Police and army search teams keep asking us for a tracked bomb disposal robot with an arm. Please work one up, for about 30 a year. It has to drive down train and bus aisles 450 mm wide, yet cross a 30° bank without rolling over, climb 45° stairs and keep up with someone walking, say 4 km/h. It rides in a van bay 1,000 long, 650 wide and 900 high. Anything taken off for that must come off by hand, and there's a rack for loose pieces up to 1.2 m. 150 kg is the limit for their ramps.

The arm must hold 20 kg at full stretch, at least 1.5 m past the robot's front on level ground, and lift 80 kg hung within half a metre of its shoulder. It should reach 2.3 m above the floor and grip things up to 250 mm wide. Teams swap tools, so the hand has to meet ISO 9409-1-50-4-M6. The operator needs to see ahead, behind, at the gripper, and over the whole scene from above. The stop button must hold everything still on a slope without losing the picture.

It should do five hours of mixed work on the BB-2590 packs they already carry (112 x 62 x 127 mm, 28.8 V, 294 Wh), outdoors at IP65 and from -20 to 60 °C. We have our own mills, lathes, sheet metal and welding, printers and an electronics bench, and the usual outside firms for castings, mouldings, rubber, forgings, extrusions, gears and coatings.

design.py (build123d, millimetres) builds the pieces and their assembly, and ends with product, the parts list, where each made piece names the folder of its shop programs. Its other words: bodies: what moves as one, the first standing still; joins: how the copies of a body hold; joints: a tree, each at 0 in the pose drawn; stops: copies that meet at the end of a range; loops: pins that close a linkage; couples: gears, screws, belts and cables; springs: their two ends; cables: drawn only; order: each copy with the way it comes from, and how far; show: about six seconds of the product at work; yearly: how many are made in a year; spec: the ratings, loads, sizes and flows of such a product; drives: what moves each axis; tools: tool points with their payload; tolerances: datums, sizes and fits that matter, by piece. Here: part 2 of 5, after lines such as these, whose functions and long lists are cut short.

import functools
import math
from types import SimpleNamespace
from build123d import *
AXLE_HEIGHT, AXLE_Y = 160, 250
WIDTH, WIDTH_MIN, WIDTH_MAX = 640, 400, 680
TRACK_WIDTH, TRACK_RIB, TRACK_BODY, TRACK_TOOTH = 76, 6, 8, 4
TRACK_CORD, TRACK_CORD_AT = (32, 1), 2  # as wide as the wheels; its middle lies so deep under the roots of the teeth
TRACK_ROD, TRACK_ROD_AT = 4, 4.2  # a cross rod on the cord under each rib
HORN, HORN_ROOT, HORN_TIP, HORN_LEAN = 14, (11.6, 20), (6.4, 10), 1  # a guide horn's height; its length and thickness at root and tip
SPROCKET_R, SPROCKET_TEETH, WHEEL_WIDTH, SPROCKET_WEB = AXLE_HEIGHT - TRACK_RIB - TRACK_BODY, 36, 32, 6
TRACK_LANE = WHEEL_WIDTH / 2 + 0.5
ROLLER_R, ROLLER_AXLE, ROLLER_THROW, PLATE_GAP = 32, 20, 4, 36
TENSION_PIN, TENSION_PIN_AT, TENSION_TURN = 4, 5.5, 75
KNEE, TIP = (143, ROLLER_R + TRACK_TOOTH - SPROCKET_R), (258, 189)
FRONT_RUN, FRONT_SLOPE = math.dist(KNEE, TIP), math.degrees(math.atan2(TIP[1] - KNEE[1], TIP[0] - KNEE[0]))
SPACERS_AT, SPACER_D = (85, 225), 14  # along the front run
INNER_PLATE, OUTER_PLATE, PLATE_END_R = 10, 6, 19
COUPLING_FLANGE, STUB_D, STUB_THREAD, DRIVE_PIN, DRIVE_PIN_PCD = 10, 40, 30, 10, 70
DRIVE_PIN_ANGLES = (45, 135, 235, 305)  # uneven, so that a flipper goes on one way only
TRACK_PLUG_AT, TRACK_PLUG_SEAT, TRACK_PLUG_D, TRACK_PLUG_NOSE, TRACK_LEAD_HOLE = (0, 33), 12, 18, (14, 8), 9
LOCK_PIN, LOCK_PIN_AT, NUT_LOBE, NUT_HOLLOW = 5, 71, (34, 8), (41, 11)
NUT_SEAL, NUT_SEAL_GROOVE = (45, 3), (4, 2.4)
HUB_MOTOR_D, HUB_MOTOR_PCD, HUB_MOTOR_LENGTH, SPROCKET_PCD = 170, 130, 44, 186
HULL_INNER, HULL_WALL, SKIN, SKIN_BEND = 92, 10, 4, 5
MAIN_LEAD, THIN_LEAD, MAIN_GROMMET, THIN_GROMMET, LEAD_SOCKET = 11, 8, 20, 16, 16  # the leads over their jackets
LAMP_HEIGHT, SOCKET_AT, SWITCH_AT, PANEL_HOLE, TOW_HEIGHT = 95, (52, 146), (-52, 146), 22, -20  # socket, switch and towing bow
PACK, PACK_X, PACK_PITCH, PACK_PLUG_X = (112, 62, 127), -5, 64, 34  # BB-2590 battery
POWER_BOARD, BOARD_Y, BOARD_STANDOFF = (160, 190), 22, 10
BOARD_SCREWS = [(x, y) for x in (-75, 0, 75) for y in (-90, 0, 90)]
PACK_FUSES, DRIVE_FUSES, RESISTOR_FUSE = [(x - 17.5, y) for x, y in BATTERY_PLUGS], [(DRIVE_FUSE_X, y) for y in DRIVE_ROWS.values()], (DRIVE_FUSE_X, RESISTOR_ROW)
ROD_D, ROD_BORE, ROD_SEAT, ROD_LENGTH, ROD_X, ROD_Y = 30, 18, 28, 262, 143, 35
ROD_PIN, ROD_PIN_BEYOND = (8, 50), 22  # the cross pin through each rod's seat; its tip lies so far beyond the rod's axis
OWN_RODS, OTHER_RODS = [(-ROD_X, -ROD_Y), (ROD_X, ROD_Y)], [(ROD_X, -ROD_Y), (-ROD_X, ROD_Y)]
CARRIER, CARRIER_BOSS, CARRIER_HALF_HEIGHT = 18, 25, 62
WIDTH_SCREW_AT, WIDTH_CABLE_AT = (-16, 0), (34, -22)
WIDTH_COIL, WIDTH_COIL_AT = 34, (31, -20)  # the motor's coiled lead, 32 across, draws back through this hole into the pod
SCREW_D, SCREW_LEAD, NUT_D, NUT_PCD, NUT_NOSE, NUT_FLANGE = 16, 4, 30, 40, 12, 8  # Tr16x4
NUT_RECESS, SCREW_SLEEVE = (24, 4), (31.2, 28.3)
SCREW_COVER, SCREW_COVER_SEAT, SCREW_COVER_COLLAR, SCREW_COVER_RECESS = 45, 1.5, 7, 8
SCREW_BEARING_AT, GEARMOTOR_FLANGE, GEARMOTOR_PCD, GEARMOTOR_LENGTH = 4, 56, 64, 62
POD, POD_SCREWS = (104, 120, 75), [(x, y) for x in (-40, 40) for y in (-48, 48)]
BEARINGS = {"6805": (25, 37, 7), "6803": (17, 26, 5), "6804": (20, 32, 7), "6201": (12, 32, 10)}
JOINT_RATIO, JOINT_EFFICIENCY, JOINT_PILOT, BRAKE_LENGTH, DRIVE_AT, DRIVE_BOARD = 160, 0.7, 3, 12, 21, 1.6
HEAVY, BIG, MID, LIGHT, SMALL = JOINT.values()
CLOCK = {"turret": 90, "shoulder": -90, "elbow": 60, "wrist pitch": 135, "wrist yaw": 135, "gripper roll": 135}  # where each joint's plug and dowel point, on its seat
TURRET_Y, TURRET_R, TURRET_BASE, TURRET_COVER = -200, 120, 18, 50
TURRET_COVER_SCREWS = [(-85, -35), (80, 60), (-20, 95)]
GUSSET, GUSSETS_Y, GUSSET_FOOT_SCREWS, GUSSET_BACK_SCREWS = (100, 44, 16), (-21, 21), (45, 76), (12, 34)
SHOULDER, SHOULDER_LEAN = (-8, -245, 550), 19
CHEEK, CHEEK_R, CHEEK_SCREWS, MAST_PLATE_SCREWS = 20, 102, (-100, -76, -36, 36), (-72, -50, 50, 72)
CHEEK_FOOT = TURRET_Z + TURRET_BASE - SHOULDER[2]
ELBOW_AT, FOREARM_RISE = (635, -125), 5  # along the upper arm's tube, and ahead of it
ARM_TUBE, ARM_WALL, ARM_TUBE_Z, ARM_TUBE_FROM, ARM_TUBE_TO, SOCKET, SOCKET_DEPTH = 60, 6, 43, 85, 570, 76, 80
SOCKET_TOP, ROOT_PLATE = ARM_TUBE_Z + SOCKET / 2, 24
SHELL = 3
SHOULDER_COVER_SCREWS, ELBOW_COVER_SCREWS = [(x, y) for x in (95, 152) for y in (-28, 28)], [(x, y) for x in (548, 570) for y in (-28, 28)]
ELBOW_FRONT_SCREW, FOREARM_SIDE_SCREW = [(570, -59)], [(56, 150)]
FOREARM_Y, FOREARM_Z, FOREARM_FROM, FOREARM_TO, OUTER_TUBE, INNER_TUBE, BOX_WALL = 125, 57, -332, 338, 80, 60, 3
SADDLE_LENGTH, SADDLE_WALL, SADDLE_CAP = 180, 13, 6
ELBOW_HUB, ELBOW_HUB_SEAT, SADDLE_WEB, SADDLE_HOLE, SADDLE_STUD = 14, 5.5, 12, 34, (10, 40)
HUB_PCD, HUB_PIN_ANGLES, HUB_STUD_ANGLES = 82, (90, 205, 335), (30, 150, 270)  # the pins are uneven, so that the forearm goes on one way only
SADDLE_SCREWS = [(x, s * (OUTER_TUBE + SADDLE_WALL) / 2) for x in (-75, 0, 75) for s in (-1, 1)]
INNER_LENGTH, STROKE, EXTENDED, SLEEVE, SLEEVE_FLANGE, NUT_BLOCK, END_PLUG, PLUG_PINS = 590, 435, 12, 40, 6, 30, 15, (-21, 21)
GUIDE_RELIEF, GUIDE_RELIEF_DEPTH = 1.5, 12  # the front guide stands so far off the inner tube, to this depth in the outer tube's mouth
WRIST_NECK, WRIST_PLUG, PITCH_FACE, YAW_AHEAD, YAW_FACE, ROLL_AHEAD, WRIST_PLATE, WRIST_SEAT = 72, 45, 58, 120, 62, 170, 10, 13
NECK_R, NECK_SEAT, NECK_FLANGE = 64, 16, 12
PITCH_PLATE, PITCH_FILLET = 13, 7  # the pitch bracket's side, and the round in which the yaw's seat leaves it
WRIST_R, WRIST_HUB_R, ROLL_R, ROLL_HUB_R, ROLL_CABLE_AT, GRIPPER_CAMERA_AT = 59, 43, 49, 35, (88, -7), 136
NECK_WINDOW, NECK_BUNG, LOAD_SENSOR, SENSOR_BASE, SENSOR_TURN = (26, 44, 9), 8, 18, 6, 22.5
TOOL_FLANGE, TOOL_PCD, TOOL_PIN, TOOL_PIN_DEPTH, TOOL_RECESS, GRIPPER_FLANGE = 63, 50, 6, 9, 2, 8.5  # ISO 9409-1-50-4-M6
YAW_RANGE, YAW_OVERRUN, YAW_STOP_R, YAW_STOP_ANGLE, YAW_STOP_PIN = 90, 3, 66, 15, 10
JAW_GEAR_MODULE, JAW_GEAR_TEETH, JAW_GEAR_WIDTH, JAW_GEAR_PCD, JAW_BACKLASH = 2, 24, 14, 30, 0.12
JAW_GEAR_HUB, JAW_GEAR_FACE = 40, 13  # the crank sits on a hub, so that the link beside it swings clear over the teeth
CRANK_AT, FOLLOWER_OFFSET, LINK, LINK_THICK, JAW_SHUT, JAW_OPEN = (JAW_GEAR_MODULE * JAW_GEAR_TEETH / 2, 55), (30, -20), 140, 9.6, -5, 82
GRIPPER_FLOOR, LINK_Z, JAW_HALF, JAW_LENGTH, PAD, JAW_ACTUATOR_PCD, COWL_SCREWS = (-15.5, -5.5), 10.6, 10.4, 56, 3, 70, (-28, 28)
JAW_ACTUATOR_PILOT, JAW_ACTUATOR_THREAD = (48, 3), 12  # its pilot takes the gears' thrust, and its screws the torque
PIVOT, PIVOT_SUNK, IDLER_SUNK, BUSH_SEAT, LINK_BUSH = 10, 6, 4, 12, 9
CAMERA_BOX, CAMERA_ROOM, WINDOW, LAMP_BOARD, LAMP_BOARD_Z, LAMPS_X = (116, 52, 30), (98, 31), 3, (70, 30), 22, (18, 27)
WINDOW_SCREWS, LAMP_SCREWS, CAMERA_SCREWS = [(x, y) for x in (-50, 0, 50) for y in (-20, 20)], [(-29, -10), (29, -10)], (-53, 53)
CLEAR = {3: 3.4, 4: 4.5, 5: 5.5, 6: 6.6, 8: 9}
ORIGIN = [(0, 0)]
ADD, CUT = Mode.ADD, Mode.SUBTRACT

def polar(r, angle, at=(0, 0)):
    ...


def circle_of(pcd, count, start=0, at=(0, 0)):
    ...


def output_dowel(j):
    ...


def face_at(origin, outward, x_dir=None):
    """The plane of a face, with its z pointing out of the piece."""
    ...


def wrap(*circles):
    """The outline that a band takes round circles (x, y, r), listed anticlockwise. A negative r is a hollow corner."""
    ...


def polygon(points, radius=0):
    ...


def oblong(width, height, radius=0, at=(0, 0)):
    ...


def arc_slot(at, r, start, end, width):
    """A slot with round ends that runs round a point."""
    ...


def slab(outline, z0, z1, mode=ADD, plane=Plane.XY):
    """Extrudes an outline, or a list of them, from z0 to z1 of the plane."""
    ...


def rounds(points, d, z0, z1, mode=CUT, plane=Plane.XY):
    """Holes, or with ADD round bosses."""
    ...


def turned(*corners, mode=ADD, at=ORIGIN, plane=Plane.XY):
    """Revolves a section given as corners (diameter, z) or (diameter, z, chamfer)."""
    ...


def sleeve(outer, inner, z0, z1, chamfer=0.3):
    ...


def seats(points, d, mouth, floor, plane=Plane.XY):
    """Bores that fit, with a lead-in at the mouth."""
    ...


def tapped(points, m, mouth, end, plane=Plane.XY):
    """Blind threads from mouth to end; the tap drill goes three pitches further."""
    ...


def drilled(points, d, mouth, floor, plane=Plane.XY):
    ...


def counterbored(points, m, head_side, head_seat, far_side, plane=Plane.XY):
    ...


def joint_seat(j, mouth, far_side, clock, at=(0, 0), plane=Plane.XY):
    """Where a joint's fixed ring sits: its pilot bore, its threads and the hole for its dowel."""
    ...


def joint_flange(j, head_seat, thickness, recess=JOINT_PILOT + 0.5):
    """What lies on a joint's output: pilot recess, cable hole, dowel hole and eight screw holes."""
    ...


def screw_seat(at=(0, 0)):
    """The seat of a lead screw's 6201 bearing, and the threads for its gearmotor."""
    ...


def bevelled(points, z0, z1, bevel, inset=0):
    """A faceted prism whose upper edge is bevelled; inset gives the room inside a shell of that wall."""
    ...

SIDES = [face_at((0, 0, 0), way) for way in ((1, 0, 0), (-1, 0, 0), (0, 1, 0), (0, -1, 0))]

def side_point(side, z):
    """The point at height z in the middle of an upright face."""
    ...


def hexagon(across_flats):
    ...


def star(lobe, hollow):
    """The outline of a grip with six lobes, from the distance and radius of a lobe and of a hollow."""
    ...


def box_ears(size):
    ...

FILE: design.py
def make_power_board():
    with BuildPart() as part:
        slab(oblong(*POWER_BOARD, 3), 0, 1.6)
        rounds(BOARD_SCREWS, 3.5, 0, 1.6)
        rounds(PACK_FUSES + DRIVE_FUSES, 2.4, 0, 1.6)  # for the fuse holders' pegs
    return part.part


def make_eared_box(size):
    with BuildPart() as part:
        slab(oblong(*size[:2], 4), 0, size[2])
        slab(oblong(size[0] + 22, size[1], 4), 0, 3)
        rounds(box_ears(size), CLEAR[3], 0, 3)
    return part.part


def make_battery():
    with BuildPart() as part:
        slab(oblong(*PACK[:2], 7), 0, PACK[2])
        rounds([(PACK_PLUG_X, 0)], 18, PACK[2], PACK[2] - 8)
    return part.part


def make_battery_plug():
    with BuildPart() as part:
        turned((0, -7), (18.02, -7, 0.5), (18.02, 0), (24, 0), (24, 14, 2), (0, 14))
    return part.part


def make_panel_part(head, height, thread, depth):
    """What is screwed through a panel: a head on z = 0 and a threaded body below it."""
    with BuildPart() as part:
        turned((0, -depth), (thread, -depth, 0.8), (thread, 0), (head, 0), (head, 0.55 * height), (0.8 * head, 0.85 * height), (0.45 * head, height), (0, height))
    return part.part


def make_stop_button():
    with BuildPart() as part:  # its head stands out further than the camera below it
        turned((0, -32), (PANEL_HOLE - 0.2, -32, 0.8), (PANEL_HOLE - 0.2, 0), (30, 0), (30, 22), (22, 22), (22, 32), (40, 32), (40, 40), (28, 45), (0, 46))
    return part.part


def make_main_switch():
    with BuildPart() as part:
        turned((0, -24), (PANEL_HOLE - 0.2, -24, 0.8), (PANEL_HOLE - 0.2, 0), (30, 0), (30, 8, 1), (0, 8))
        slab(oblong(7, 26, 2), 8, 22)
    return part.part


def make_panel_nut(thread):
    with BuildPart() as part:
        slab(hexagon(thread + 5), 0, 4)
        rounds(ORIGIN, thread, 0, 4)
    return part.part


# ---------------------------------------------------------------- width mechanism

ROD_PIN_PLANES = [face_at((x, y, CARRIER / 2), (0, math.copysign(1, y), 0)) for x, y in OWN_RODS]


def make_carrier():
    r, waist = MID.ring / 2 + 7, CARRIER_HALF_HEIGHT
    with BuildPart() as part:
        slab(wrap((AXLE_Y, 0, r), (ROD_X - 40, waist + 40, -40), (40 - ROD_X, waist + 40, -40), (-AXLE_Y, 0, r), (40 - ROD_X, -waist - 40, -40), (ROD_X - 40, -waist - 40, -40)), 0, CARRIER)
        rounds(OWN_RODS, 44, CARRIER, CARRIER_BOSS, ADD)
        slab(oblong(GEARMOTOR_FLANGE + 2, GEARMOTOR_FLANGE + 2, 5, WIDTH_SCREW_AT), CARRIER, CARRIER_BOSS)
        slab([oblong(52, 100, 11, (x, 0)) for x in (-84, 84)], CARRIER, 6, CUT)
        for sign in (-1, 1):
            joint_seat(MID, 0, CARRIER, 90 - 90 * sign, (sign * AXLE_Y, 0))
        seats(OWN_RODS, ROD_SEAT, 0, CARRIER_BOSS)
        for plane in ROD_PIN_PLANES:
            drilled(ORIGIN, ROD_PIN[0] - 0.02, r - ROD_Y, -ROD_PIN_BEYOND - 3, plane)
        rounds(OTHER_RODS, ROD_D + 3, 0, CARRIER)
        screw_seat(WIDTH_SCREW_AT)
        rounds([WIDTH_COIL_AT], WIDTH_COIL, 0, CARRIER)
        tapped(POD_SCREWS, 4, CARRIER, CARRIER - 10)
    return part.part


def make_guide_rod():
    end = CARRIER_BOSS - ROD_LENGTH
    with BuildPart() as part:  # it is pressed home to its shoulder, and a cross pin keeps it there
        turned((ROD_BORE, CARRIER_BOSS), (ROD_SEAT + 0.05, CARRIER_BOSS, 0.8), (ROD_SEAT + 0.05, 0), (ROD_D, 0), (ROD_D, end, 1), (ROD_BORE, end))
        rounds(side_point(SIDES[2], CARRIER / 2), ROD_PIN[0] - 0.02, -ROD_D, ROD_D, plane=SIDES[2])
    return part.part


def make_lead_screw(length):
    with BuildPart() as part:  # z as in screw_seat
        turned((0, -length), (SCREW_D, -length, 1), (SCREW_D, SCREW_BEARING_AT), (12, SCREW_BEARING_AT), (12, 22, 0.8), (10, 22), (10, 42, 0.5), (0, 42))
        slab(oblong(4, 12, at=(6, 0)), 23, 42, CUT)
        rounds(ORIGIN, 6, -length, 14 - length)
    return part.part


def make_lead_nut(wiped):
    tail, (recess, depth) = -NUT_FLANGE - NUT_NOSE, NUT_RECESS
    with BuildPart() as part:  # its flange lies under z = 0; a wiper sits in its nose, or in its tail under the end of a cover
        turned((SCREW_D + 0.1, NUT_NOSE), (NUT_D - 0.04, NUT_NOSE, 0.5), (NUT_D - 0.04, 0), (50, 0), (50, -NUT_FLANGE), (NUT_D - 2, -NUT_FLANGE), (NUT_D - 2, tail), (SCREW_D + 0.1, tail))
        seats(ORIGIN, recess, *((NUT_NOSE, NUT_NOSE - depth) if wiped else (tail, tail + SCREW_COVER_RECESS + depth)))
        rounds(circle_of(NUT_PCD, 4, 45), CLEAR[5], 0, -NUT_FLANGE)
        rounds([(22, 0)], 10, 0, -NUT_FLANGE)
    return part.part


WIDTH_SCREW_LENGTH = WIDTH_MAX / 2 - TRACK_WIDTH - MID.front - HULL_INNER + NUT_FLANGE + NUT_NOSE


def make_screw_sleeve():
    (outer, inner), end = SCREW_SLEEVE, -WIDTH_SCREW_LENGTH - 2
    with BuildPart() as part:  # z as the nut; it shuts the screw off from the inside of the hull
        turned((inner, -NUT_FLANGE), (outer, -NUT_FLANGE), (outer, end, 1), (0, end), (0, end + 1.5), (inner, end + 1.5))
    return part.part


def make_screw_cover(length):
    small = NUT_RECESS[0] - 0.4
    with BuildPart() as part:  # z as in screw_seat; its coils are drawn as one cone
        turned((SCREW_COVER - 12, SCREW_COVER_SEAT), (SCREW_COVER, SCREW_COVER_SEAT), (SCREW_COVER, -8), (small, 10 - length), (small, -length), (20, -length), (20, 10 - length), (SCREW_COVER - 12, -8))
    return part.part


def make_stop_collar():
    with BuildPart() as part:
        sleeve(22, CLEAR[6], 0, 5, 0.4)
    return part.part


def make_gearmotor():
    bearing_end = SCREW_BEARING_AT + BEARINGS["6201"][2]
    with BuildPart() as part:  # z as in screw_seat
        slab(oblong(GEARMOTOR_FLANGE, GEARMOTOR_FLANGE, 4), CARRIER_BOSS, CARRIER_BOSS + 6)
        turned((27, bearing_end), (31.94, bearing_end, 0.5), (31.94, CARRIER_BOSS), (54, CARRIER_BOSS), (54, CARRIER_BOSS + GEARMOTOR_LENGTH, 2), (0, CARRIER_BOSS + GEARMOTOR_LENGTH), (0, CARRIER_BOSS), (27, CARRIER_BOSS))
        rounds(ORIGIN, 20.1, CARRIER_BOSS, 46.1)
        rounds(ORIGIN, 24.1, 39.9, 46.1)
        rounds(circle_of(GEARMOTOR_PCD, 4, 45), CLEAR[4], CARRIER_BOSS, CARRIER_BOSS + 6)
    return part.part


def make_gearmotor_output():
    with BuildPart() as part:
        turned((10.04, CARRIER_BOSS), (20, CARRIER_BOSS), (20, 40), (24, 40), (24, 46), (0, 46), (0, 43), (10.04, 43))
        slab(oblong(2, 8, at=(5.03, 0)), CARRIER_BOSS, 43)
    return part.part


def make_motor_pod():
    x, y = POD[0] / 2, POD[1] / 2
    outline = [(x, 8 - y), (x, y - 8), (x - 8, y), (8 - x, y), (-x, y - 8), (-x, 8 - y), (8 - x, -y), (x - 8, -y)]
    with BuildPart() as part:
        add(bevelled(outline, 0, POD[2], 4))
        add(bevelled(outline, 0, POD[2], 4, SHELL), mode=CUT)
        slab([oblong(19, 19, 7, at) for at in POD_SCREWS], 0, POD[2] - 4)
        counterbored(POD_SCREWS, 4, POD[2], 8, 0)
        slab(oblong(10, 10, at=(0, -y)), 0, 3, CUT)  # drain
    return part.part


# ---------------------------------------------------------------- flipper: x toward its tip, y up, z across

FRONT_RUN_PLACE = Pos(*KNEE) * Rot(0, 0, FRONT_SLOPE)
SPACERS = [polar(s, FRONT_SLOPE, KNEE) for s in SPACERS_AT]
DRIVE_PINS = [polar(DRIVE_PIN_PCD / 2, angle) for angle in DRIVE_PIN_ANGLES]
AXLE_SCREWS = [polar(ROLLER_THROW, 90, at) for at in (KNEE, TIP)]


def track_line(out):
    """The track's outline at a distance outside the roots of its teeth."""
    return wrap((0, 0, SPROCKET_R + out), (*KNEE, ROLLER_R + TRACK_TOOTH + out), (*TIP, ROLLER_R + TRACK_TOOTH + out))


def track_stations(shift=0):
    """A place at each tooth's root, or shift pitches beyond it, with y pointing outward; one stands under the sprocket. Along the cord they have the sprocket's pitch."""
    line, r = track_line(TRACK_CORD_AT).outer_wire(), SPROCKET_R + TRACK_CORD_AT
    count = round(line.length / (2 * math.pi * r / SPROCKET_TEETH))
    start = line.param_at_point((0, -r, 0))
    places = []
    for k in range(count):
        at = (start + (k + shift) / count) % 1
        way = line.tangent_at(at)
        places.append(Pos(line.position_at(at)) * Rot(0, 0, math.degrees(math.atan2(way.Y, way.X)) + 180) * Pos(0, -TRACK_CORD_AT))
    return places


def track_horns(side):
    """The buttressed guide horns on one side of the wheels. Those of the two sides stand half a pitch apart, so that they leave the mould."""
    rows = ((1, HORN_ROOT, 0), (-HORN, HORN_TIP, HORN_LEAN))
    horn = Solid.make_loft([Plane.XZ.offset(-y) * oblong(*size, at=(0, side * (TRACK_LANE + lean + size[1] / 2))).outer_wire() for y, size, lean in rows], ruled=True)
    return [at * horn for at in track_stations(side / 4)]


def track_carcass(mode):
    slab(track_line(TRACK_CORD_AT + TRACK_CORD[1] / 2) - track_line(TRACK_CORD_AT - TRACK_CORD[1] / 2), -TRACK_CORD[0] / 2, TRACK_CORD[0] / 2, mode)
    rounds([tuple((at * Pos(0, TRACK_ROD_AT)).position)[:2] for at in track_stations()], TRACK_ROD, -TRACK_WIDTH / 2, TRACK_WIDTH / 2, mode)


def make_track_cord():
    with BuildPart() as part:
        track_carcass(ADD)
    return part.part


def make_track():
    half, lane, stations = TRACK_WIDTH / 2, TRACK_LANE, track_stations()
    rib = polygon([(-6.5, TRACK_BODY - 2), (6.5, TRACK_BODY - 2), (4.5, TRACK_BODY + TRACK_RIB), (-4.5, TRACK_BODY + TRACK_RIB)])
    tooth = polygon([(-3.5, -TRACK_TOOTH), (3.5, -TRACK_TOOTH), (5.5, 1), (-5.5, 1)])
    with BuildPart() as part:
        slab(track_line(TRACK_BODY), -half, half)
        slab(track_line(0), -half, half, CUT)
        slab([at * rib for at in stations], -half, half)
        slab([at * tooth for at in stations], -lane - HORN_LEAN, lane + HORN_LEAN)
        add(track_horns(1) + track_horns(-1))
        track_carcass(CUT)
    return part.part


def make_sprocket():
    half, web, rim = WHEEL_WIDTH / 2, SPROCKET_WEB / 2, SPROCKET_R - 12
    gap = wrap((SPROCKET_R - 0.5, 2.6, 4.5), (SPROCKET_R - 0.5, -2.6, 4.5), (SPROCKET_R + 8, -5.4, 4.5), (SPROCKET_R + 8, 5.4, 4.5))
    window = wrap((*polar(114, -17), 11), (*polar(117, 0), 11), (*polar(114, 17), 11))
    with BuildPart() as part:
        turned((HUB_MOTOR_D, -web, 0.5), (2 * rim, -web), (2 * rim, -half), (2 * SPROCKET_R - 0.2, -half), (2 * SPROCKET_R - 0.2, half), (2 * rim, half), (2 * rim, web), (HUB_MOTOR_D, web))
        slab([Rot(0, 0, k * 360 / SPROCKET_TEETH) * gap for k in range(SPROCKET_TEETH)], -half, half, CUT)
        slab([Rot(0, 0, 30 + 60 * k) * window for k in range(6)], -web, web, CUT)
        rounds(circle_of(SPROCKET_PCD, 6), CLEAR[6], -web, web)
    return part.part


def make_inner_plate():
    half = INNER_PLATE / 2
    with BuildPart() as part:
        slab(wrap((0, 0, 78), (*KNEE, PLATE_END_R), (*TIP, PLATE_END_R), (104, 22, -22)), -half, half)
        rounds(ORIGIN, STUB_D, -half, half)
        rounds(DRIVE_PINS, DRIVE_PIN + 0.1, -half, half)
        slab(wrap((*TRACK_PLUG_AT, TRACK_PLUG_D / 2 + 0.5), (0, STUB_D / 2 - 6, TRACK_LEAD_HOLE / 2)), -half, half, CUT)  # the track motor's plug and its lead
        rounds(circle_of(HUB_MOTOR_PCD, 6), CLEAR[6], -half, half)
        rounds(AXLE_SCREWS, 8, -half, half)
        rounds(SPACERS, 6, -half, half)
    return part.part


def make_outer_plate():
    half = OUTER_PLATE / 2
    with BuildPart() as part:
        slab(wrap((*KNEE, PLATE_END_R), (*TIP, PLATE_END_R)), -half, half)
        slab(FRONT_RUN_PLACE * wrap((SPACERS_AT[0] + 30, 0, 7), (SPACERS_AT[1] - 30, 0, 7)), -half, half, CUT)
        rounds(AXLE_SCREWS, CLEAR[8], -half, half)
        slab([arc_slot(at, ROLLER_THROW + TENSION_PIN_AT, -90 - TENSION_TURN, -90 + TENSION_TURN, TENSION_PIN + 0.4) for at in AXLE_SCREWS], -half, half, CUT)  # for a pin spanner
        rounds(SPACERS, CLEAR[6], -half, half)
    return part.part


def make_track_guide():
    half, lane, face, end = PLATE_GAP / 2 - 0.2, WHEEL_WIDTH / 2, -ROLLER_R + 0.3, ROLLER_R + 8
    with BuildPart() as part:
        slab(polygon([(end, face), (FRONT_RUN - end, face), (FRONT_RUN - end, 16), (end, 16)], 5), -half, half)
        for z0, z1 in ((lane, half), (-half, -lane)):  # room for the track's guide horns
            slab(oblong(2 * FRONT_RUN, 20, at=(0, -PLATE_END_R - 10)), z0, z1, CUT)
        slab(oblong(90, 24, 7, (sum(SPACERS_AT) / 2, -5)), -half, half, CUT)
        rounds([(s, 0) for s in SPACERS_AT], SPACER_D + 0.3, -half, half)
    return part.part


def make_plate_spacer():
    with BuildPart() as part:
        sleeve(SPACER_D, CLEAR[6], -PLATE_GAP / 2, PLATE_GAP / 2, 0.4)
    return part.part


def make_roller():
    half, (_, seat, width) = WHEEL_WIDTH / 2, BEARINGS["6804"]
    bore = seat - 0.02  # N7, for bearings with C3 clearance: their outer rings turn, and stay tight in a warm roller
    with BuildPart() as part:
        turned((bore, half, 0.5), (2 * ROLLER_R, half, 0.5), (2 * ROLLER_R, -half, 0.5), (bore, -half, 0.5), (bore, width - half), (seat - 5, width - half),
               (seat - 5, half - width), (bore, half - width))
    return part.part


def make_roller_axle():
    half, collar = PLATE_GAP / 2, -WHEEL_WIDTH / 2
    with BuildPart() as part:
        turned((0, -half), (23.5, -half, 0.3), (23.5, collar), (ROLLER_AXLE - 0.01, collar), (ROLLER_AXLE - 0.01, half, 0.5), (0, half))
        rounds([(0, ROLLER_THROW)], 8.5, -half, half)  # off centre: turning the axle tensions the track
        drilled([(0, -TENSION_PIN_AT)], TENSION_PIN, half, half - 8)
    return part.part


def make_axle_ring():
    with BuildPart() as part:
        turned((ROLLER_AXLE + 0.1, 0), (23.5, 0), (23.5, 1.8), (ROLLER_AXLE + 0.1, 1.8))
    return part.part


def make_coupling():
    end = COUPLING_FLANGE + INNER_PLATE + HUB_MOTOR_LENGTH
    with BuildPart() as part:
        turned((0, 0), (MID.out, 0, 0.5), (MID.out, COUPLING_FLANGE, 0.5), (STUB_D - 0.05, COUPLING_FLANGE), (STUB_D - 0.05, end - 4, 1), (STUB_THREAD, end - 4), (STUB_THREAD, TRACK_WIDTH, 1), (0, TRACK_WIDTH))
        joint_flange(MID, 3.5, COUPLING_FLANGE)
        turned((0, 0), (MID.tube + 2, 0), (MID.tube + 2, 50), (0, 53.6), mode=CUT)
        rounds(DRIVE_PINS, DRIVE_PIN - 0.02, 0, COUPLING_FLANGE)
        rounds([TRACK_PLUG_AT], TRACK_PLUG_SEAT, 0, COUPLING_FLANGE)
        rounds(side_point(SIDES[2], COUPLING_FLANGE + INNER_PLATE / 2), TRACK_LEAD_HOLE, 0, STUB_D, plane=SIDES[2])
        rounds(side_point(SIDES[2], LOCK_PIN_AT), LOCK_PIN + 0.1, -STUB_D, STUB_D, plane=SIDES[2])
    return part.part


def make_track_plug():
    d, length = TRACK_PLUG_NOSE
    with BuildPart() as part:  # z = 0 lies on the coupling's flange; its nose enters the motor's socket as the flipper slides home
        turned((0, -8), (TRACK_PLUG_SEAT + 0.06, -8, 0.5), (TRACK_PLUG_SEAT + 0.06, 0), (TRACK_PLUG_D, 0), (TRACK_PLUG_D, INNER_PLATE - 0.2, 1), (d, INNER_PLATE - 0.2), (d, INNER_PLATE + length, 1), (0, INNER_PLATE + length))
    return part.part


def make_lock_pin():
    balls = -STUB_THREAD / 2 - 1.4
    head = NUT_HOLLOW[0] - math.sqrt(NUT_HOLLOW[1] ** 2 - LOCK_PIN ** 2) + 0.1
    with BuildPart() as part:  # z = 0 is the stub's axis; two balls stand out behind the stub until its button is pressed
        turned((0, balls - 7), (LOCK_PIN - 0.04, balls - 7, 0.6), (LOCK_PIN - 0.04, head), (2 * LOCK_PIN, head), (2 * LOCK_PIN, head + 12, 1), (5, head + 12), (5, head + 15, 0.5), (0, head + 15))
        with Locations([(0, s * 1.7, balls) for s in (-1, 1)]):
            Sphere(1.25)
    return part.part


def make_hand_nut():
    thick = TRACK_WIDTH - COUPLING_FLANGE - INNER_PLATE - HUB_MOTOR_LENGTH
    with BuildPart() as part:
        slab(star(NUT_LOBE, NUT_HOLLOW), 0, thick)
        rounds(ORIGIN, STUB_THREAD, 0, thick)
        for angle in (30, 90, 150):  # castles for the lock pin
            slab(Rot(0, 0, angle) * oblong(2 * NUT_HOLLOW[0], LOCK_PIN + 0.4), thick, thick + LOCK_PIN_AT - TRACK_WIDTH - 3.1, CUT)
        middle, (width, depth) = sum(NUT_SEAL), NUT_SEAL_GROOVE  # its O-ring seals the stub
        turned((middle - width, 0), (middle + width, 0), (middle + width, depth), (middle - width, depth), mode=CUT)
    return part.part


def make_track_motor():
    with BuildPart() as part:  # z = 0 lies on the inner plate
        turned((STUB_D, 0, 0.5), (150, 0), (150, 18), (156, 18), (156, 22), (150, 22), (150, 39), (60, 39), (60, HUB_MOTOR_LENGTH), (STUB_D, HUB_MOTOR_LENGTH))
        rounds(circle_of(HUB_MOTOR_PCD, 6), 6, 0, 14)
        seats([TRACK_PLUG_AT], TRACK_PLUG_NOSE[0] + 0.2, 0, TRACK_PLUG_NOSE[1] + 0.3)  # its socket
    return part.part


DRUM_FLANGE = (PLATE_GAP - SPROCKET_WEB) / 2


def make_track_drum():
    d, top = HUB_MOTOR_D - 0.05, HUB_MOTOR_LENGTH - 1
    with BuildPart() as part:
        turned((150.2, 3), (d, 3), (d, DRUM_FLANGE - 9), (200, DRUM_FLANGE - 9), (200, DRUM_FLANGE), (d, DRUM_FLANGE), (d, top, 3), (60.2, top), (60.2, 39.2), (150.2, 39.2),
               (150.2, 22.1), (156.2, 22.1), (156.2, 17.9), (150.2, 17.9))
        rounds(circle_of(SPROCKET_PCD, 6), 6, DRUM_FLANGE, DRUM_FLANGE - 9)
    return part.part


# ---------------------------------------------------------------- turret

CHEEK_X, SHOULDER_AHEAD = SHOULDER[0] - HEAVY.front + CHEEK / 2, TURRET_Y - SHOULDER[1]
TURRET_CABLE_Z, TURRET_POCKETS, TURRET_POCKET = 32, ((-55, -36), (52, 87), (117, 187)), (93, 34, 12)  # the pockets' angles; their radius, width and depth
GUSSET_FEET = [(CHEEK_X + CHEEK / 2 + x, y) for x in GUSSET_FOOT_SCREWS for y in GUSSETS_Y]
GUSSET_BACKS = [(SHOULDER_AHEAD + y, CHEEK_FOOT + z) for y in GUSSETS_Y for z in GUSSET_BACK_SCREWS]


def make_turret_base():
    with BuildPart() as part:
        rounds(ORIGIN, 2 * TURRET_R, 0, TURRET_BASE, ADD)
        joint_flange(BIG, 9, TURRET_BASE)
        counterbored([(CHEEK_X, y) for y in CHEEK_SCREWS] + GUSSET_FEET, 8, 0, 9, TURRET_BASE)
        tapped(TURRET_COVER_SCREWS, 4, TURRET_BASE, TURRET_BASE - 10)
        r, width, depth = TURRET_POCKET
        slab([arc_slot((0, 0), r, *span, width) for span in TURRET_POCKETS], 0, depth, CUT)
    return part.part


def make_turret_cheek():
    with BuildPart() as part:  # z = 0 carries the shoulder's ring; x runs to the rear
        slab(wrap((0, 0, CHEEK_R), (-66, CHEEK_FOOT + 3, 3), (CHEEK_R - 3, CHEEK_FOOT + 3, 3), (CHEEK_R - 6, CHEEK_R - 8, 6)), 0, CHEEK)
        joint_seat(HEAVY, 0, CHEEK, CLOCK["shoulder"])
        slab(wrap(*[(*polar(HEAVY.ring_pcd / 2 + s, CLOCK["shoulder"]), HEAVY.dowel / 2 + 0.05) for s in (-0.5, 0.5)]), 0, CHEEK, CUT)  # the dowel only clocks the ring: its hole is a radial slot
        rounds(GUSSET_BACKS, CLEAR[8], 0, CHEEK)
        slab(wrap((SHOULDER_AHEAD, CHEEK_FOOT + TURRET_CABLE_Z, 11), (SHOULDER_AHEAD, CHEEK_FOOT - 11, 11)), 0, CHEEK, CUT)  # the arm's lead
        slab(oblong(30, 20, 6, (SHOULDER_AHEAD, CHEEK_FOOT - 7)), 0, CHEEK, CUT)  # room for the grommet's flange
        tapped([(y + SHOULDER_AHEAD, CHEEK / 2) for y in CHEEK_SCREWS], 8, 0, -18, face_at((0, CHEEK_FOOT, 0), (0, -1, 0)))
        tapped([(y, CHEEK / 2) for y in MAST_PLATE_SCREWS], 6, 0, -15, face_at((CHEEK_R, 0, 0), (1, 0, 0)))
    return part.part


def make_turret_gusset():
    length, height, thick = GUSSET
    with BuildPart() as part:
        slab(polygon([(0, 0), (length, 0), (length, 14), (26, height), (0, height)]), -thick / 2, thick / 2)
        tapped([(x, 0) for x in GUSSET_FOOT_SCREWS], 8, 0, -13, face_at((0, 0, 0), (0, -1, 0)))
        tapped([(y, 0) for y in GUSSET_BACK_SCREWS], 8, 0, -17, face_at((0, 0, 0), (-1, 0, 0)))
    return part.part

def make_turret_cover():
    def drum(less):
        with BuildPart() as body:
            turned((0, -less), (2 * (TURRET_R - less), -less), (2 * (TURRET_R - less), TURRET_COVER - less, 12 - 0.6 * less), (0, TURRET_COVER - less))
            brow = [(-45, TURRET_COVER + 2), (-TURRET_R - 5, 5), (-TURRET_R - 5, TURRET_COVER + 2)]
            slab(polygon([(y, z - 1.2 * less) for y, z in brow]), -TURRET_R, TURRET_R, CUT, Plane.YZ)
        return body.part
    with BuildPart() as part:
        add(drum(0))
        add(drum(SHELL), mode=CUT)
        rounds(TURRET_COVER_SCREWS, 14, 0, TURRET_COVER - 1, ADD)
        counterbored(TURRET_COVER_SCREWS, 4, TURRET_COVER, 8, 0)
        rear = CHEEK_R - SHOULDER_AHEAD + 1
        slab(oblong(CHEEK + 1.5, 200, at=(CHEEK_X, rear - 100)), 0, TURRET_COVER, CUT)
        rounds([(0, TURRET_CABLE_Z - 1)], 26, -TURRET_R - 1, -90, plane=Plane.YZ)
    return part.part


# ---------------------------------------------------------------- upper arm: x along its tube from the shoulder, y forward, z from the shoulder's output face

ARM_SECTION = Plane((0, 0, ARM_TUBE_Z), x_dir=(0, 1, 0), z_dir=(1, 0, 0))
ARM_PINS = [(ARM_TUBE_FROM + SOCKET_DEPTH / 2, 0), (ARM_TUBE_TO - SOCKET_DEPTH / 2, 0)]
HEAD_Z, SOCKET_HALF, ELBOW_CABLE_AT = BIG.front - 18, SOCKET / 2, (ELBOW_AT[0] - 7, -30)


def arm_socket(mouth, floor, z0, pin):
    """The block that takes an end of the upper arm's tube, bonded and cross-pinned."""
    back = floor + math.copysign(10, floor - mouth)
    slab(oblong(abs(back - mouth), SOCKET, 6, ((back + mouth) / 2, 0)), z0, SOCKET_TOP)
    seats(ORIGIN, ARM_TUBE + 0.2, mouth, floor, ARM_SECTION)
    rounds(ORIGIN, 24, floor, back, plane=ARM_SECTION)
    rounds([pin], 7.98, z0, SOCKET_TOP)


def make_arm_root():
    mouth = ARM_TUBE_FROM + SOCKET_DEPTH
    with BuildPart() as part:
        slab(wrap((0, 0, 75), (mouth - 6, 6 - SOCKET_HALF, 6), (mouth - 6, SOCKET_HALF - 6, 6)), 0, ROOT_PLATE)
        arm_socket(mouth, ARM_TUBE_FROM, 0, ARM_PINS[0])
        joint_flange(HEAVY, 9, ROOT_PLATE)
        tapped(SHOULDER_COVER_SCREWS, 4, SOCKET_TOP, SOCKET_TOP - 8)
    return part.part


def make_arm_tube():
    with BuildPart() as part:  # z along the tube
        rounds(ORIGIN, ARM_TUBE, ARM_TUBE_FROM, ARM_TUBE_TO, ADD)
        rounds(ORIGIN, ARM_TUBE - 2 * ARM_WALL, ARM_TUBE_FROM, ARM_TUBE_TO)
        rounds([(0, -x) for x, _ in ARM_PINS], 8.1, -ARM_TUBE, ARM_TUBE, plane=face_at((0, 0, 0), (0, 1, 0)))
    return part.part


def head_outline(more=0):
    mouth = ARM_TUBE_TO - SOCKET_DEPTH
    return wrap((*ELBOW_AT, BIG.ring / 2 + 3 + more), (ARM_TUBE_TO + 4, SOCKET_HALF - 6, 6 + more), (mouth + 6, SOCKET_HALF - 6, 6 + more), (mouth + 6, 6 - SOCKET_HALF, 6 + more))


def make_arm_head():
    with BuildPart() as part:
        slab(head_outline(), HEAD_Z, BIG.front)
        arm_socket(ARM_TUBE_TO - SOCKET_DEPTH, ARM_TUBE_TO, HEAD_Z, ARM_PINS[1])
        joint_seat(BIG, BIG.front, HEAD_Z, CLOCK["elbow"], ELBOW_AT)
        tapped(ELBOW_COVER_SCREWS, 4, SOCKET_TOP, SOCKET_TOP - 8)
        tapped(ELBOW_FRONT_SCREW, 4, SOCKET_HALF, SOCKET_HALF - 8, SIDES[2])
    return part.part


SHOULDER_SHELL = [(-80, -34), (-42, -80), (40, -80), (120, -58), (188, -38), (188, 40), (160, 50), (35, 80), (-42, 80), (-80, 34)]
ELBOW_SHELL = [(516, -46), (600, -70), (680, -50), (668, 34), (632, 66), (538, 66), (516, 48)]


def arm_shell(outline, bevel, screws):
    """A faceted cover that goes on from the side, over a socket."""
    add(bevelled(outline, 1, SOCKET_TOP + 6, bevel))
    add(bevelled(outline, 1, SOCKET_TOP + 6, bevel, SHELL), mode=CUT)
    rounds(screws, 13, SOCKET_TOP, SOCKET_TOP + 4, ADD)
    counterbored(screws, 4, SOCKET_TOP + 6, SOCKET_TOP + 3, SOCKET_TOP)


def make_shoulder_cover():
    with BuildPart() as part:
        arm_shell(SHOULDER_SHELL, 9, SHOULDER_COVER_SCREWS)
        slab(wrap((0, 0, ARM_TUBE / 2 + 1), (0, -ARM_TUBE, ARM_TUBE / 2 + 1)), 160, 200, CUT, ARM_SECTION)
    return part.part


def make_elbow_cover():
    with BuildPart() as part:
        arm_shell(ELBOW_SHELL, 9, ELBOW_COVER_SCREWS)
        front = max(y for _, y in ELBOW_SHELL)
        rounds(ELBOW_FRONT_SCREW, 14, SOCKET_HALF + 0.1, front - 1, ADD, SIDES[2])
        counterbored(ELBOW_FRONT_SCREW, 4, front, SOCKET_HALF + 3, SOCKET_HALF, SIDES[2])
        slab(oblong(20, SOCKET + 1, at=(ELBOW_SHELL[0][0], 0)), 0, SOCKET_TOP + 0.5, CUT)
        slab(head_outline(1), 0, BIG.front + 1, CUT)
        rounds([ELBOW_AT], BIG.ring + 3, 0, BIG.back + BIG.flange + 8)
        rounds([ELBOW_AT], BIG.body + 5, 0, BIG.length)
        rounds([ELBOW_CABLE_AT], MAIN_GROMMET, SOCKET_TOP - 5, BIG.length)  # cable to the elbow
    return part.part


# ---------------------------------------------------------------- forearm

FOREARM_SECTION = Plane((0, FOREARM_Y, FOREARM_Z), x_dir=(0, 1, 0), z_dir=(1, 0, 0))
SADDLE_FLOOR, SADDLE_WIDTH = FOREARM_Z - OUTER_TUBE / 2, OUTER_TUBE + 2 * SADDLE_WALL
OUTER_BORE, INNER_BORE = OUTER_TUBE - 2 * BOX_WALL, INNER_TUBE - 2 * BOX_WALL
CAP_TOP, FOREARM_COVER_SCREWS = FOREARM_Z + OUTER_TUBE / 2 + SADDLE_CAP, [(x, s * (OUTER_TUBE + SADDLE_WALL) / 2) for x in (-40, 40) for s in (-1, 1)]
FOREARM_SOCKET_AT, TAIL_SOCKET_AT, COIL_R, COIL_PITCH = (19, FOREARM_FROM + 28), (0, CARRIER_BOSS + 40), 31, 8.5
TAIL_DRAINS = [(-35, 0), (35, 0)]  # one is lowest whichever way up the forearm lies


HUB_PINS, HUB_STUDS = ([polar(HUB_PCD / 2, angle) for angle in angles] for angles in (HUB_PIN_ANGLES, HUB_STUD_ANGLES))


def make_elbow_hub():
    with BuildPart() as part:  # it stays on the elbow's reducer when the forearm is taken off
        turned((0, 0), (BIG.out - 1, 0, 0.5), (BIG.out - 1, ELBOW_HUB, 0.5), (0, ELBOW_HUB))
        joint_flange(BIG, ELBOW_HUB_SEAT, ELBOW_HUB)
        rounds(HUB_PINS, DRIVE_PIN - 0.02, 0, ELBOW_HUB)
        rounds(HUB_STUDS, SADDLE_STUD[0], 0, ELBOW_HUB)
    return part.part


def make_saddle():
    x, y, web = SADDLE_LENGTH / 2 - 4, FOREARM_Y - SADDLE_WIDTH / 2, ELBOW_HUB + SADDLE_WEB
    with BuildPart() as part:
        slab(wrap((0, 0, BIG.out / 2), (x, y + 4, 4), (-x, y + 4, 4)), ELBOW_HUB, web)
        slab(oblong(SADDLE_LENGTH, SADDLE_WIDTH, 4, (0, FOREARM_Y)), 5, FOREARM_Z)
        slab(oblong(2 * SADDLE_LENGTH, OUTER_TUBE + 0.2, at=(0, FOREARM_Y)), SADDLE_FLOOR, FOREARM_Z, CUT)
        rounds(ORIGIN, SADDLE_HOLE, ELBOW_HUB, web)  # the forearm's two plugs pass it
        rounds(HUB_PINS, DRIVE_PIN + 0.1, ELBOW_HUB, web)
        rounds(HUB_STUDS, SADDLE_STUD[0] + 1, ELBOW_HUB, web)
        rounds(FOREARM_SIDE_SCREW, 4, 5, SADDLE_FLOOR)
        tapped([(x, y + FOREARM_Y) for x, y in SADDLE_SCREWS], 5, FOREARM_Z, FOREARM_Z - 13)
    return part.part


def make_saddle_cap():
    split = FOREARM_Z
    with BuildPart() as part:  # it seats on the saddle and is bonded, so that the tube is not pinched onto the guide that slides in it
        slab(oblong(SADDLE_LENGTH, SADDLE_WIDTH, 4), split, CAP_TOP)
        slab(oblong(2 * SADDLE_LENGTH, OUTER_TUBE + 0.2), split, CAP_TOP - SADDLE_CAP + 0.2, CUT)
        slab(oblong(SADDLE_LENGTH - 60, OUTER_TUBE - 24, 11), split, CAP_TOP, CUT)
        counterbored(SADDLE_SCREWS, 5, CAP_TOP, CAP_TOP - 7, split)
        tapped(FOREARM_COVER_SCREWS, 4, CAP_TOP, CAP_TOP - 9)
    return part.part


def box_section(size, radius, z0, z1):
    slab(oblong(size, size, radius), z0, z1)
    slab(oblong(size - 2 * BOX_WALL, size - 2 * BOX_WALL, radius - BOX_WALL), z0, z1, CUT)


def make_outer_tube():
    with BuildPart() as part:  # z forward from the elbow, x up
        box_section(OUTER_TUBE, 8, FOREARM_FROM, FOREARM_TO)
        for side in SIDES:
            rounds(side_point(side, FOREARM_FROM + END_PLUG / 2) + side_point(side, FOREARM_TO - SLEEVE / 2), CLEAR[5], 0, OUTER_TUBE, plane=side)
        rounds([FOREARM_SOCKET_AT], LEAD_SOCKET + 0.5, 0, OUTER_TUBE, plane=SIDES[0])
        rounds(side_point(SIDES[1], FOREARM_FROM + END_PLUG + 4), 4.5, 0, OUTER_TUBE, plane=SIDES[1])  # drain
    return part.part


def plug_pins(z, d):
    rounds([(y, z) for y in PLUG_PINS], d, -OUTER_TUBE, OUTER_TUBE, plane=SIDES[0])


def make_inner_tube():
    with BuildPart() as part:
        box_section(INNER_TUBE, 6, 0, INNER_LENGTH)
        plug_pins(NUT_BLOCK - 8, 6.1)
        plug_pins(INNER_LENGTH - WRIST_PLUG / 2, 6.1)
    return part.part


def make_front_guide():
    # Box tube strays by more than a guide's play: each guide is finished to the measured sizes of its two tubes, and keeps the play that is drawn
    relieved = INNER_TUBE + 2 * GUIDE_RELIEF
    with BuildPart() as part:  # z = 0 is the outer tube's mouth
        slab(oblong(OUTER_BORE - 0.2, OUTER_BORE - 0.2, 5.5), -SLEEVE, 0)
        slab(oblong(OUTER_TUBE, OUTER_TUBE, 8), 0, SLEEVE_FLANGE)
        slab(oblong(INNER_TUBE + 0.4, INNER_TUBE + 0.4, 6.2), -SLEEVE, SLEEVE_FLANGE, CUT)
        slab(oblong(relieved, relieved, 6 + GUIDE_RELIEF), -GUIDE_RELIEF_DEPTH, SLEEVE_FLANGE, CUT)  # it keeps the load off the outer tube's open edge
        for side in SIDES:
            rounds(side_point(side, -SLEEVE / 2), 6, 0, OUTER_TUBE, plane=side)  # brass inserts
    return part.part


def make_rear_guide():
    with BuildPart() as part:
        slab(oblong(OUTER_BORE - 0.6, OUTER_BORE - 0.6, 5.5), 0, SLEEVE)
        slab(oblong(INNER_TUBE + 0.2, INNER_TUBE + 0.2, 6.1), 0, SLEEVE, CUT)
        plug_pins(NUT_BLOCK - 8, 6.1)
    return part.part


def make_nut_block():
    with BuildPart() as part:
        slab(oblong(INNER_BORE - 0.2, INNER_BORE - 0.2, 3.5), 0, NUT_BLOCK)
        seats(ORIGIN, NUT_D, 0, NUT_BLOCK)
        tapped(circle_of(NUT_PCD, 4, 45), 5, 0, 11)
        slab(wrap((21.5, 0, THIN_LEAD / 2 + 0.5), (INNER_BORE, 0, THIN_LEAD / 2 + 0.5)), 0, NUT_BLOCK, CUT)  # for the wrist's lead
        plug_pins(NUT_BLOCK - 8, 5.98)
    return part.part


def make_end_block():
    with BuildPart() as part:
        slab(oblong(OUTER_BORE - 0.2, OUTER_BORE - 0.2, 5.5), 0, END_PLUG)
        slab(oblong(OUTER_TUBE, OUTER_TUBE, 8), END_PLUG, CARRIER_BOSS)
        rounds(ORIGIN, SCREW_COVER + 7, 0, -SCREW_COVER_COLLAR, ADD)  # a collar centres the screw's cover
        screw_seat()
        seats(ORIGIN, SCREW_COVER + 0.6, -SCREW_COVER_COLLAR, SCREW_COVER_SEAT)
        for side in SIDES:
            tapped(side_point(side, END_PLUG / 2), 5, OUTER_BORE / 2 - 0.1, OUTER_BORE / 2 - 11, side)
        for side in SIDES[2:]:
            tapped(side_point(side, (END_PLUG + CARRIER_BOSS) / 2), 4, OUTER_TUBE / 2, OUTER_TUBE / 2 - 9, side)
    return part.part


def octagon(width, height, corner, at=(0, 0)):
    x, y = width / 2, height / 2
    return [(at[0] + u, at[1] + v) for u, v in ((x, corner - y), (x, y - corner), (x - corner, y), (corner - x, y), (-x, y - corner), (-x, corner - y), (corner - x, -y), (x - corner, -y))]


def make_tail_cover():
    outline, top = octagon(OUTER_TUBE + 2 * SHELL + 0.6, OUTER_TUBE + 2 * SHELL + 0.6, 6), CARRIER_BOSS + GEARMOTOR_LENGTH + 22
    with BuildPart() as part:  # z as the end block
        add(bevelled(outline, END_PLUG - 1, top, 4))
        add(bevelled(outline, END_PLUG - 1, top, 4, SHELL), mode=CUT)
        for side in SIDES[2:]:
            rounds(side_point(side, (END_PLUG + CARRIER_BOSS) / 2), CLEAR[4], 0, OUTER_TUBE, plane=side)
        rounds([TAIL_SOCKET_AT], LEAD_SOCKET + 0.5, 0, OUTER_TUBE, plane=SIDES[0])
        rounds(TAIL_DRAINS, 4.5, top - SHELL, top)
    return part.part


FOREARM_SHELL = [(-100, 118, 109, -1.5), (100, 118, 109, -1.5), (185, 102, 98, 0), (205, 88, 88, 0)]  # along, height, width, middle


def make_forearm_cover():
    def body(less):
        rows = [(x + math.copysign(less, x) * (k in (0, 3)), h, w, mid) for k, (x, h, w, mid) in enumerate(FOREARM_SHELL)]
        return Solid.make_loft([FOREARM_SECTION.offset(x) * Wire.make_polygon(octagon(h - 2 * less, w - 2 * less, 6 - less, (0, mid))) for x, h, w, mid in rows], ruled=True)
    screws = [(x, y + FOREARM_Y) for x, y in FOREARM_COVER_SCREWS]
    with BuildPart() as part:
        add(body(0))
        add(body(SHELL), mode=CUT)
        rounds(screws, 12, CAP_TOP, CAP_TOP + 5, ADD)
        counterbored(screws, 4, CAP_TOP + 9, CAP_TOP + 4, CAP_TOP)
        rounds(FOREARM_SIDE_SCREW, 14, 3, 4.9, ADD)
        counterbored(FOREARM_SIDE_SCREW, 4, 0, 2.5, 5)
        slab(oblong(2 * SADDLE_LENGTH, 20, at=(-SADDLE_LENGTH / 2 + 2, FOREARM_Y - SADDLE_WIDTH / 2 - 5)), 4.2, ELBOW_HUB + SADDLE_WEB + 0.8, CUT)
    return part.part


# ---------------------------------------------------------------- wrist: each bracket has x forward and z along the joint at its rear

PITCH_SEAT, YAW_SEAT, ROLL_SEAT = PITCH_FACE - LIGHT.front, YAW_FACE - LIGHT.front, ROLL_AHEAD - SMALL.front
YAW_STOP_PINS = [polar(YAW_STOP_R, s * YAW_STOP_ANGLE) for s in (-1, 1)]


def make_wrist_neck():
    half, section = OUTER_TUBE / 2 - 2, Plane.YZ
    with BuildPart() as part:  # z = 0 is the forearm's middle
        slab(wrap((0, 0, NECK_R), (3 - WRIST_NECK, half - 3, 3), (3 - WRIST_NECK, 3 - half, 3)), PITCH_SEAT, PITCH_SEAT + NECK_SEAT)
        slab(oblong(NECK_FLANGE, 2 * half, 3, (NECK_FLANGE / 2 - WRIST_NECK, 0)), -half, PITCH_SEAT)
        slab(oblong(INNER_BORE - 0.2, INNER_BORE - 0.2, 3.5), -WRIST_NECK - WRIST_PLUG, -WRIST_NECK, ADD, section)
        slab(oblong(*NECK_WINDOW), -WRIST_NECK - WRIST_PLUG, NECK_FLANGE - WRIST_NECK, CUT, section)
        joint_seat(LIGHT, PITCH_SEAT, PITCH_SEAT + NECK_SEAT, CLOCK["wrist pitch"])
        rounds([(-WRIST_NECK - WRIST_PLUG / 2, y) for y in PLUG_PINS], 5.98, -half, half)
    return part.part


def make_neck_bung():
    with BuildPart() as part:  # it shuts the inner tube round the wrist's lead
        slab(oblong(NECK_WINDOW[0] + 0.8, NECK_WINDOW[1] + 0.8, NECK_WINDOW[2] + 0.4), 0, NECK_BUNG)
        rounds(ORIGIN, THIN_LEAD, 0, NECK_BUNG)
    return part.part


YAW_PLANE = Plane((0, 0, -PITCH_FACE), x_dir=(1, 0, 0), z_dir=(0, -1, 0))
ROLL_PLANE = Plane((0, 0, -YAW_FACE), x_dir=(0, 1, 0), z_dir=(1, 0, 0))


def make_pitch_bracket():
    top, side, rear = YAW_SEAT + WRIST_SEAT, PITCH_FACE + PITCH_PLATE, 58
    front = YAW_AHEAD + polar(YAW_STOP_R, YAW_RANGE + YAW_OVERRUN + YAW_STOP_ANGLE)[0] - YAW_STOP_PIN / 2  # the shoulders that the yaw's stop pins meet
    hollow = math.sqrt((WRIST_R + 4.2) ** 2 - (YAW_AHEAD - front - 4.1) ** 2)
    with BuildPart() as part:  # up is -y
        slab(wrap((0, 0, WRIST_HUB_R), (25, 3 - top, 3), (front - 6, 3 - top, 3), (front - 6, -38, 3), (YAW_AHEAD, 0, -SMALL.body / 2 - 6), (62, 8, 10)), 0, PITCH_PLATE)
        flank = [(front + 4.1, hollow, -4.1), (front - 2, side - 2, 2)]
        slab(wrap((YAW_AHEAD, 0, WRIST_R), *flank, (rear, side - 2, 2), (rear, -30, 2), (front - 14, 2 - side, 2), *[(x, -y, r) for x, y, r in flank[::-1]]), YAW_SEAT, top, ADD, YAW_PLANE)
        fillet(part.edges().filter_by(Axis.Y).sort_by_distance((rear, -top, 0))[0], PITCH_FILLET)
        joint_flange(LIGHT, 5, PITCH_PLATE, recess=PITCH_PLATE)
        joint_seat(LIGHT, YAW_SEAT, top, CLOCK["wrist yaw"], (YAW_AHEAD, 0), YAW_PLANE)
    return part.part


WRIST_COWL_SCREWS = [(44, -30), (44, 30)]


def make_yaw_bracket():
    front = ROLL_SEAT + WRIST_SEAT
    with BuildPart() as part:
        slab(wrap((0, 0, WRIST_HUB_R), (ROLL_SEAT - 40, 11 - 60, 11), (ROLL_SEAT - 2, 11 - 60, 11), (front - 3, 3 - ROLL_R, 3), (front - 3, ROLL_R - 3, 3), (ROLL_SEAT - 2, 60 - 11, 11), (ROLL_SEAT - 40, 60 - 11, 11)), 0, WRIST_PLATE)
        slab(wrap((0, 0, ROLL_R), (ROLL_R - 9, YAW_FACE + 5, 3), (9 - ROLL_R, YAW_FACE + 5, 3)), ROLL_SEAT, front, ADD, ROLL_PLANE)
        joint_flange(LIGHT, 5, WRIST_PLATE)
        rounds(YAW_STOP_PINS, YAW_STOP_PIN - 0.02, 0, WRIST_PLATE)
        joint_seat(SMALL, ROLL_SEAT, front, CLOCK["gripper roll"], plane=ROLL_PLANE)
        rounds([ROLL_CABLE_AT], THIN_LEAD + 4, 0, WRIST_PLATE)
        rounds([(GRIPPER_CAMERA_AT + CAMERA_BOX[2] / 2 - 5, y) for y in CAMERA_SCREWS], CLEAR[4], 0, WRIST_PLATE)
        rounds(WRIST_COWL_SCREWS, 4, 0, WRIST_PLATE)
    return part.part


def make_wrist_cowl():
    front = GRIPPER_CAMERA_AT - 0.5
    outline = [(-42, -17), (-17, -42), (30, -47), (front - 28, -58), (front, -58), (front, 58), (front - 28, 58), (30, 47), (-17, 42), (-42, 17)]
    with BuildPart() as part:
        add(bevelled(outline, 0, 36, 10))
        add(bevelled(outline, 0, 36, 10, SHELL), mode=CUT)
        rounds(WRIST_COWL_SCREWS, 13, 0, 34, ADD)
        counterbored(WRIST_COWL_SCREWS, 4, 36, 8, 0)
        rounds([(0, CAMERA_BOX[1] / 2)], 12, front - 16, front, plane=Plane.YZ)
    return part.part


def tool_holes(turn=0):
    """The four screws and the pin of the tool flange."""
    return circle_of(TOOL_PCD, 4, turn), [polar(TOOL_PCD / 2, turn + 45)]


def make_load_sensor():
    d, plate, screws, (tool_screws, tool_pin) = 2 * ROLL_HUB_R, SENSOR_BASE + 1.5, circle_of(SMALL.out_pcd, 8), tool_holes(SENSOR_TURN)
    with BuildPart() as part:  # the joint's screws hold its base, the gripper's its tool plate, and only the measuring hub joins the two
        turned((16, JOINT_PILOT + 0.5), (SMALL.pilot, JOINT_PILOT + 0.5), (SMALL.pilot, 0, 0.5), (d, 0), (d, SENSOR_BASE), (42, SENSOR_BASE), (42, plate), (d, plate), (d, LOAD_SENSOR - 3),
               (TOOL_FLANGE - 0.04, LOAD_SENSOR - 3), (TOOL_FLANGE - 0.04, LOAD_SENSOR, 0.5), (31.5, LOAD_SENSOR, 0.5), (31.5, LOAD_SENSOR - 6), (16, LOAD_SENSOR - 6))
        counterbored(screws, 4, LOAD_SENSOR, SENSOR_BASE, 0)
        rounds(output_dowel(SMALL), SMALL.dowel + 0.1, 0, SENSOR_BASE)
        rounds(tool_screws, 6, LOAD_SENSOR, plate)
        rounds(tool_pin, TOOL_PIN + 0.02, LOAD_SENSOR, LOAD_SENSOR - TOOL_PIN_DEPTH)
    return part.part


# ---------------------------------------------------------------- gripper

GRIPPER_BACK = Plane((0, 0, 0), x_dir=(-1, 0, 0), z_dir=(0, 1, 0))
FOLLOWER_AT = (CRANK_AT[0] + FOLLOWER_OFFSET[0], CRANK_AT[1] + FOLLOWER_OFFSET[1])
FOLLOWER_PIVOTS, IDLER_AT = [(s * FOLLOWER_AT[0], FOLLOWER_AT[1]) for s in (1, -1)], (-CRANK_AT[0], CRANK_AT[1])
GEAR_Z = LINK_Z - JAW_GEAR_WIDTH
GRIPPER_COWL_AT, JAW_ACTUATOR_SCREWS = [(x, 22) for x in COWL_SCREWS], (0, 45, 90, 130, 235)


def make_gripper_body():
    low, high = GRIPPER_FLOOR
    with BuildPart() as part:
        slab(wrap((38, 4, 4), (*FOLLOWER_PIVOTS[0], 12), (*CRANK_AT, 42), (*IDLER_AT, 24), (*FOLLOWER_PIVOTS[1], 12), (-38, 4, 4)), low, high)
        rounds(ORIGIN, 2 * ROLL_HUB_R, 0, GRIPPER_FLANGE, ADD, GRIPPER_BACK)
        rounds(FOLLOWER_PIVOTS, 17, high, LINK_Z - 0.2, ADD)
        rounds([IDLER_AT], 20, high, GEAR_Z - 0.2, ADD)
        rounds([IDLER_AT], 15, low - 1.2, low, ADD)
        seats(ORIGIN, TOOL_FLANGE, 0, TOOL_RECESS, GRIPPER_BACK)
        for points, d in zip((ORIGIN, *tool_holes()), (9, CLEAR[6], TOOL_PIN + 0.1)):
            rounds(points, d, 0, GRIPPER_FLANGE, plane=GRIPPER_BACK)
        seats([CRANK_AT], JAW_ACTUATOR_PILOT[0], low, high)
        rounds([polar(JAW_ACTUATOR_PCD / 2, a, CRANK_AT) for a in JAW_ACTUATOR_SCREWS], CLEAR[5], low, high)
        rounds(FOLLOWER_PIVOTS + [IDLER_AT], 8, low - 2, LINK_Z)
        seats(FOLLOWER_PIVOTS, PIVOT, JAW_HALF, JAW_HALF - PIVOT_SUNK)  # the screws' shoulders are sunk, so that their threads are not bent
        seats([IDLER_AT], PIVOT, GEAR_Z - 0.2, GEAR_Z - 0.2 - IDLER_SUNK)
        rounds(GRIPPER_COWL_AT, 4, low, high)
        rounds([(-12, 23)], 16, low, high)  # the actuator's lead
    return part.part


def gear_outline():
    m, z, pressure = JAW_GEAR_MODULE, JAW_GEAR_TEETH, math.radians(20)
    base, root, tip = m * z / 2 * math.cos(pressure), m * (z / 2 - 1.25), m * (z / 2 + 1)

    def half_angle(r):
        a = math.acos(base / max(r, base))
        return math.degrees((math.pi * m / 2 - JAW_BACKLASH) / (m * z) + math.tan(pressure) - pressure - math.tan(a) + a)
    edges, radii = [], [base + (tip - base) * k / 4 for k in range(5)]
    for k in range(z):
        mid, following = k * 360 / z, (k + 1) * 360 / z
        up, down = [polar(r, mid - half_angle(r)) for r in radii], [polar(r, mid + half_angle(r)) for r in radii[::-1]]
        feet = [polar(root, mid + half_angle(base) + 0.8), polar(root, following - half_angle(base) - 0.8)]
        edges += [Edge.make_spline(up), Edge.make_line(up[-1], down[0]), Edge.make_spline(down), Edge.make_line(down[-1], feet[0]), Edge.make_line(*feet),
                  Edge.make_line(feet[1], polar(base, following - half_angle(base)))]
    return Face(Wire(edges))


def make_jaw_gear(idler):
    with BuildPart() as part:
        slab(gear_outline(), 0, JAW_GEAR_FACE)
        rounds(ORIGIN, JAW_GEAR_HUB, JAW_GEAR_FACE, JAW_GEAR_WIDTH, ADD)
        seats(ORIGIN, 12, JAW_GEAR_WIDTH, 0)
        rounds(circle_of(JAW_GEAR_PCD, 6, 22.5 if idler else 30), 5 if idler else CLEAR[5], 0, JAW_GEAR_WIDTH)
    return part.part


def make_idler_bush():
    with BuildPart() as part:
        turned((10.02, 0), (12.03, 0, 0.3), (12.03, JAW_GEAR_WIDTH), (16, JAW_GEAR_WIDTH), (16, JAW_GEAR_WIDTH + 1.5), (10.02, JAW_GEAR_WIDTH + 1.5))
    return part.part


def make_jaw_crank():
    with BuildPart() as part:  # y along the link
        slab(wrap((0, 0, 19.5), (17, 24, -7), (0, LINK, 10), (-17, 24, -7)), 0, LINK_THICK)
        seats([(0, LINK)], BUSH_SEAT, LINK_THICK, 0)
        rounds(ORIGIN, 17, 0, LINK_THICK)
        rounds(circle_of(JAW_GEAR_PCD, 6, 30), CLEAR[5], 0, LINK_THICK)
    return part.part


def make_jaw_link():
    with BuildPart() as part:
        slab(wrap((0, 0, 9.5), (14, 12, -7), (14, LINK - 12, -7), (0, LINK, 9.5), (-14, LINK - 12, -7), (-14, 12, -7)), 0, LINK_THICK)
        seats([(0, 0), (0, LINK)], BUSH_SEAT, LINK_THICK, 0)
    return part.part
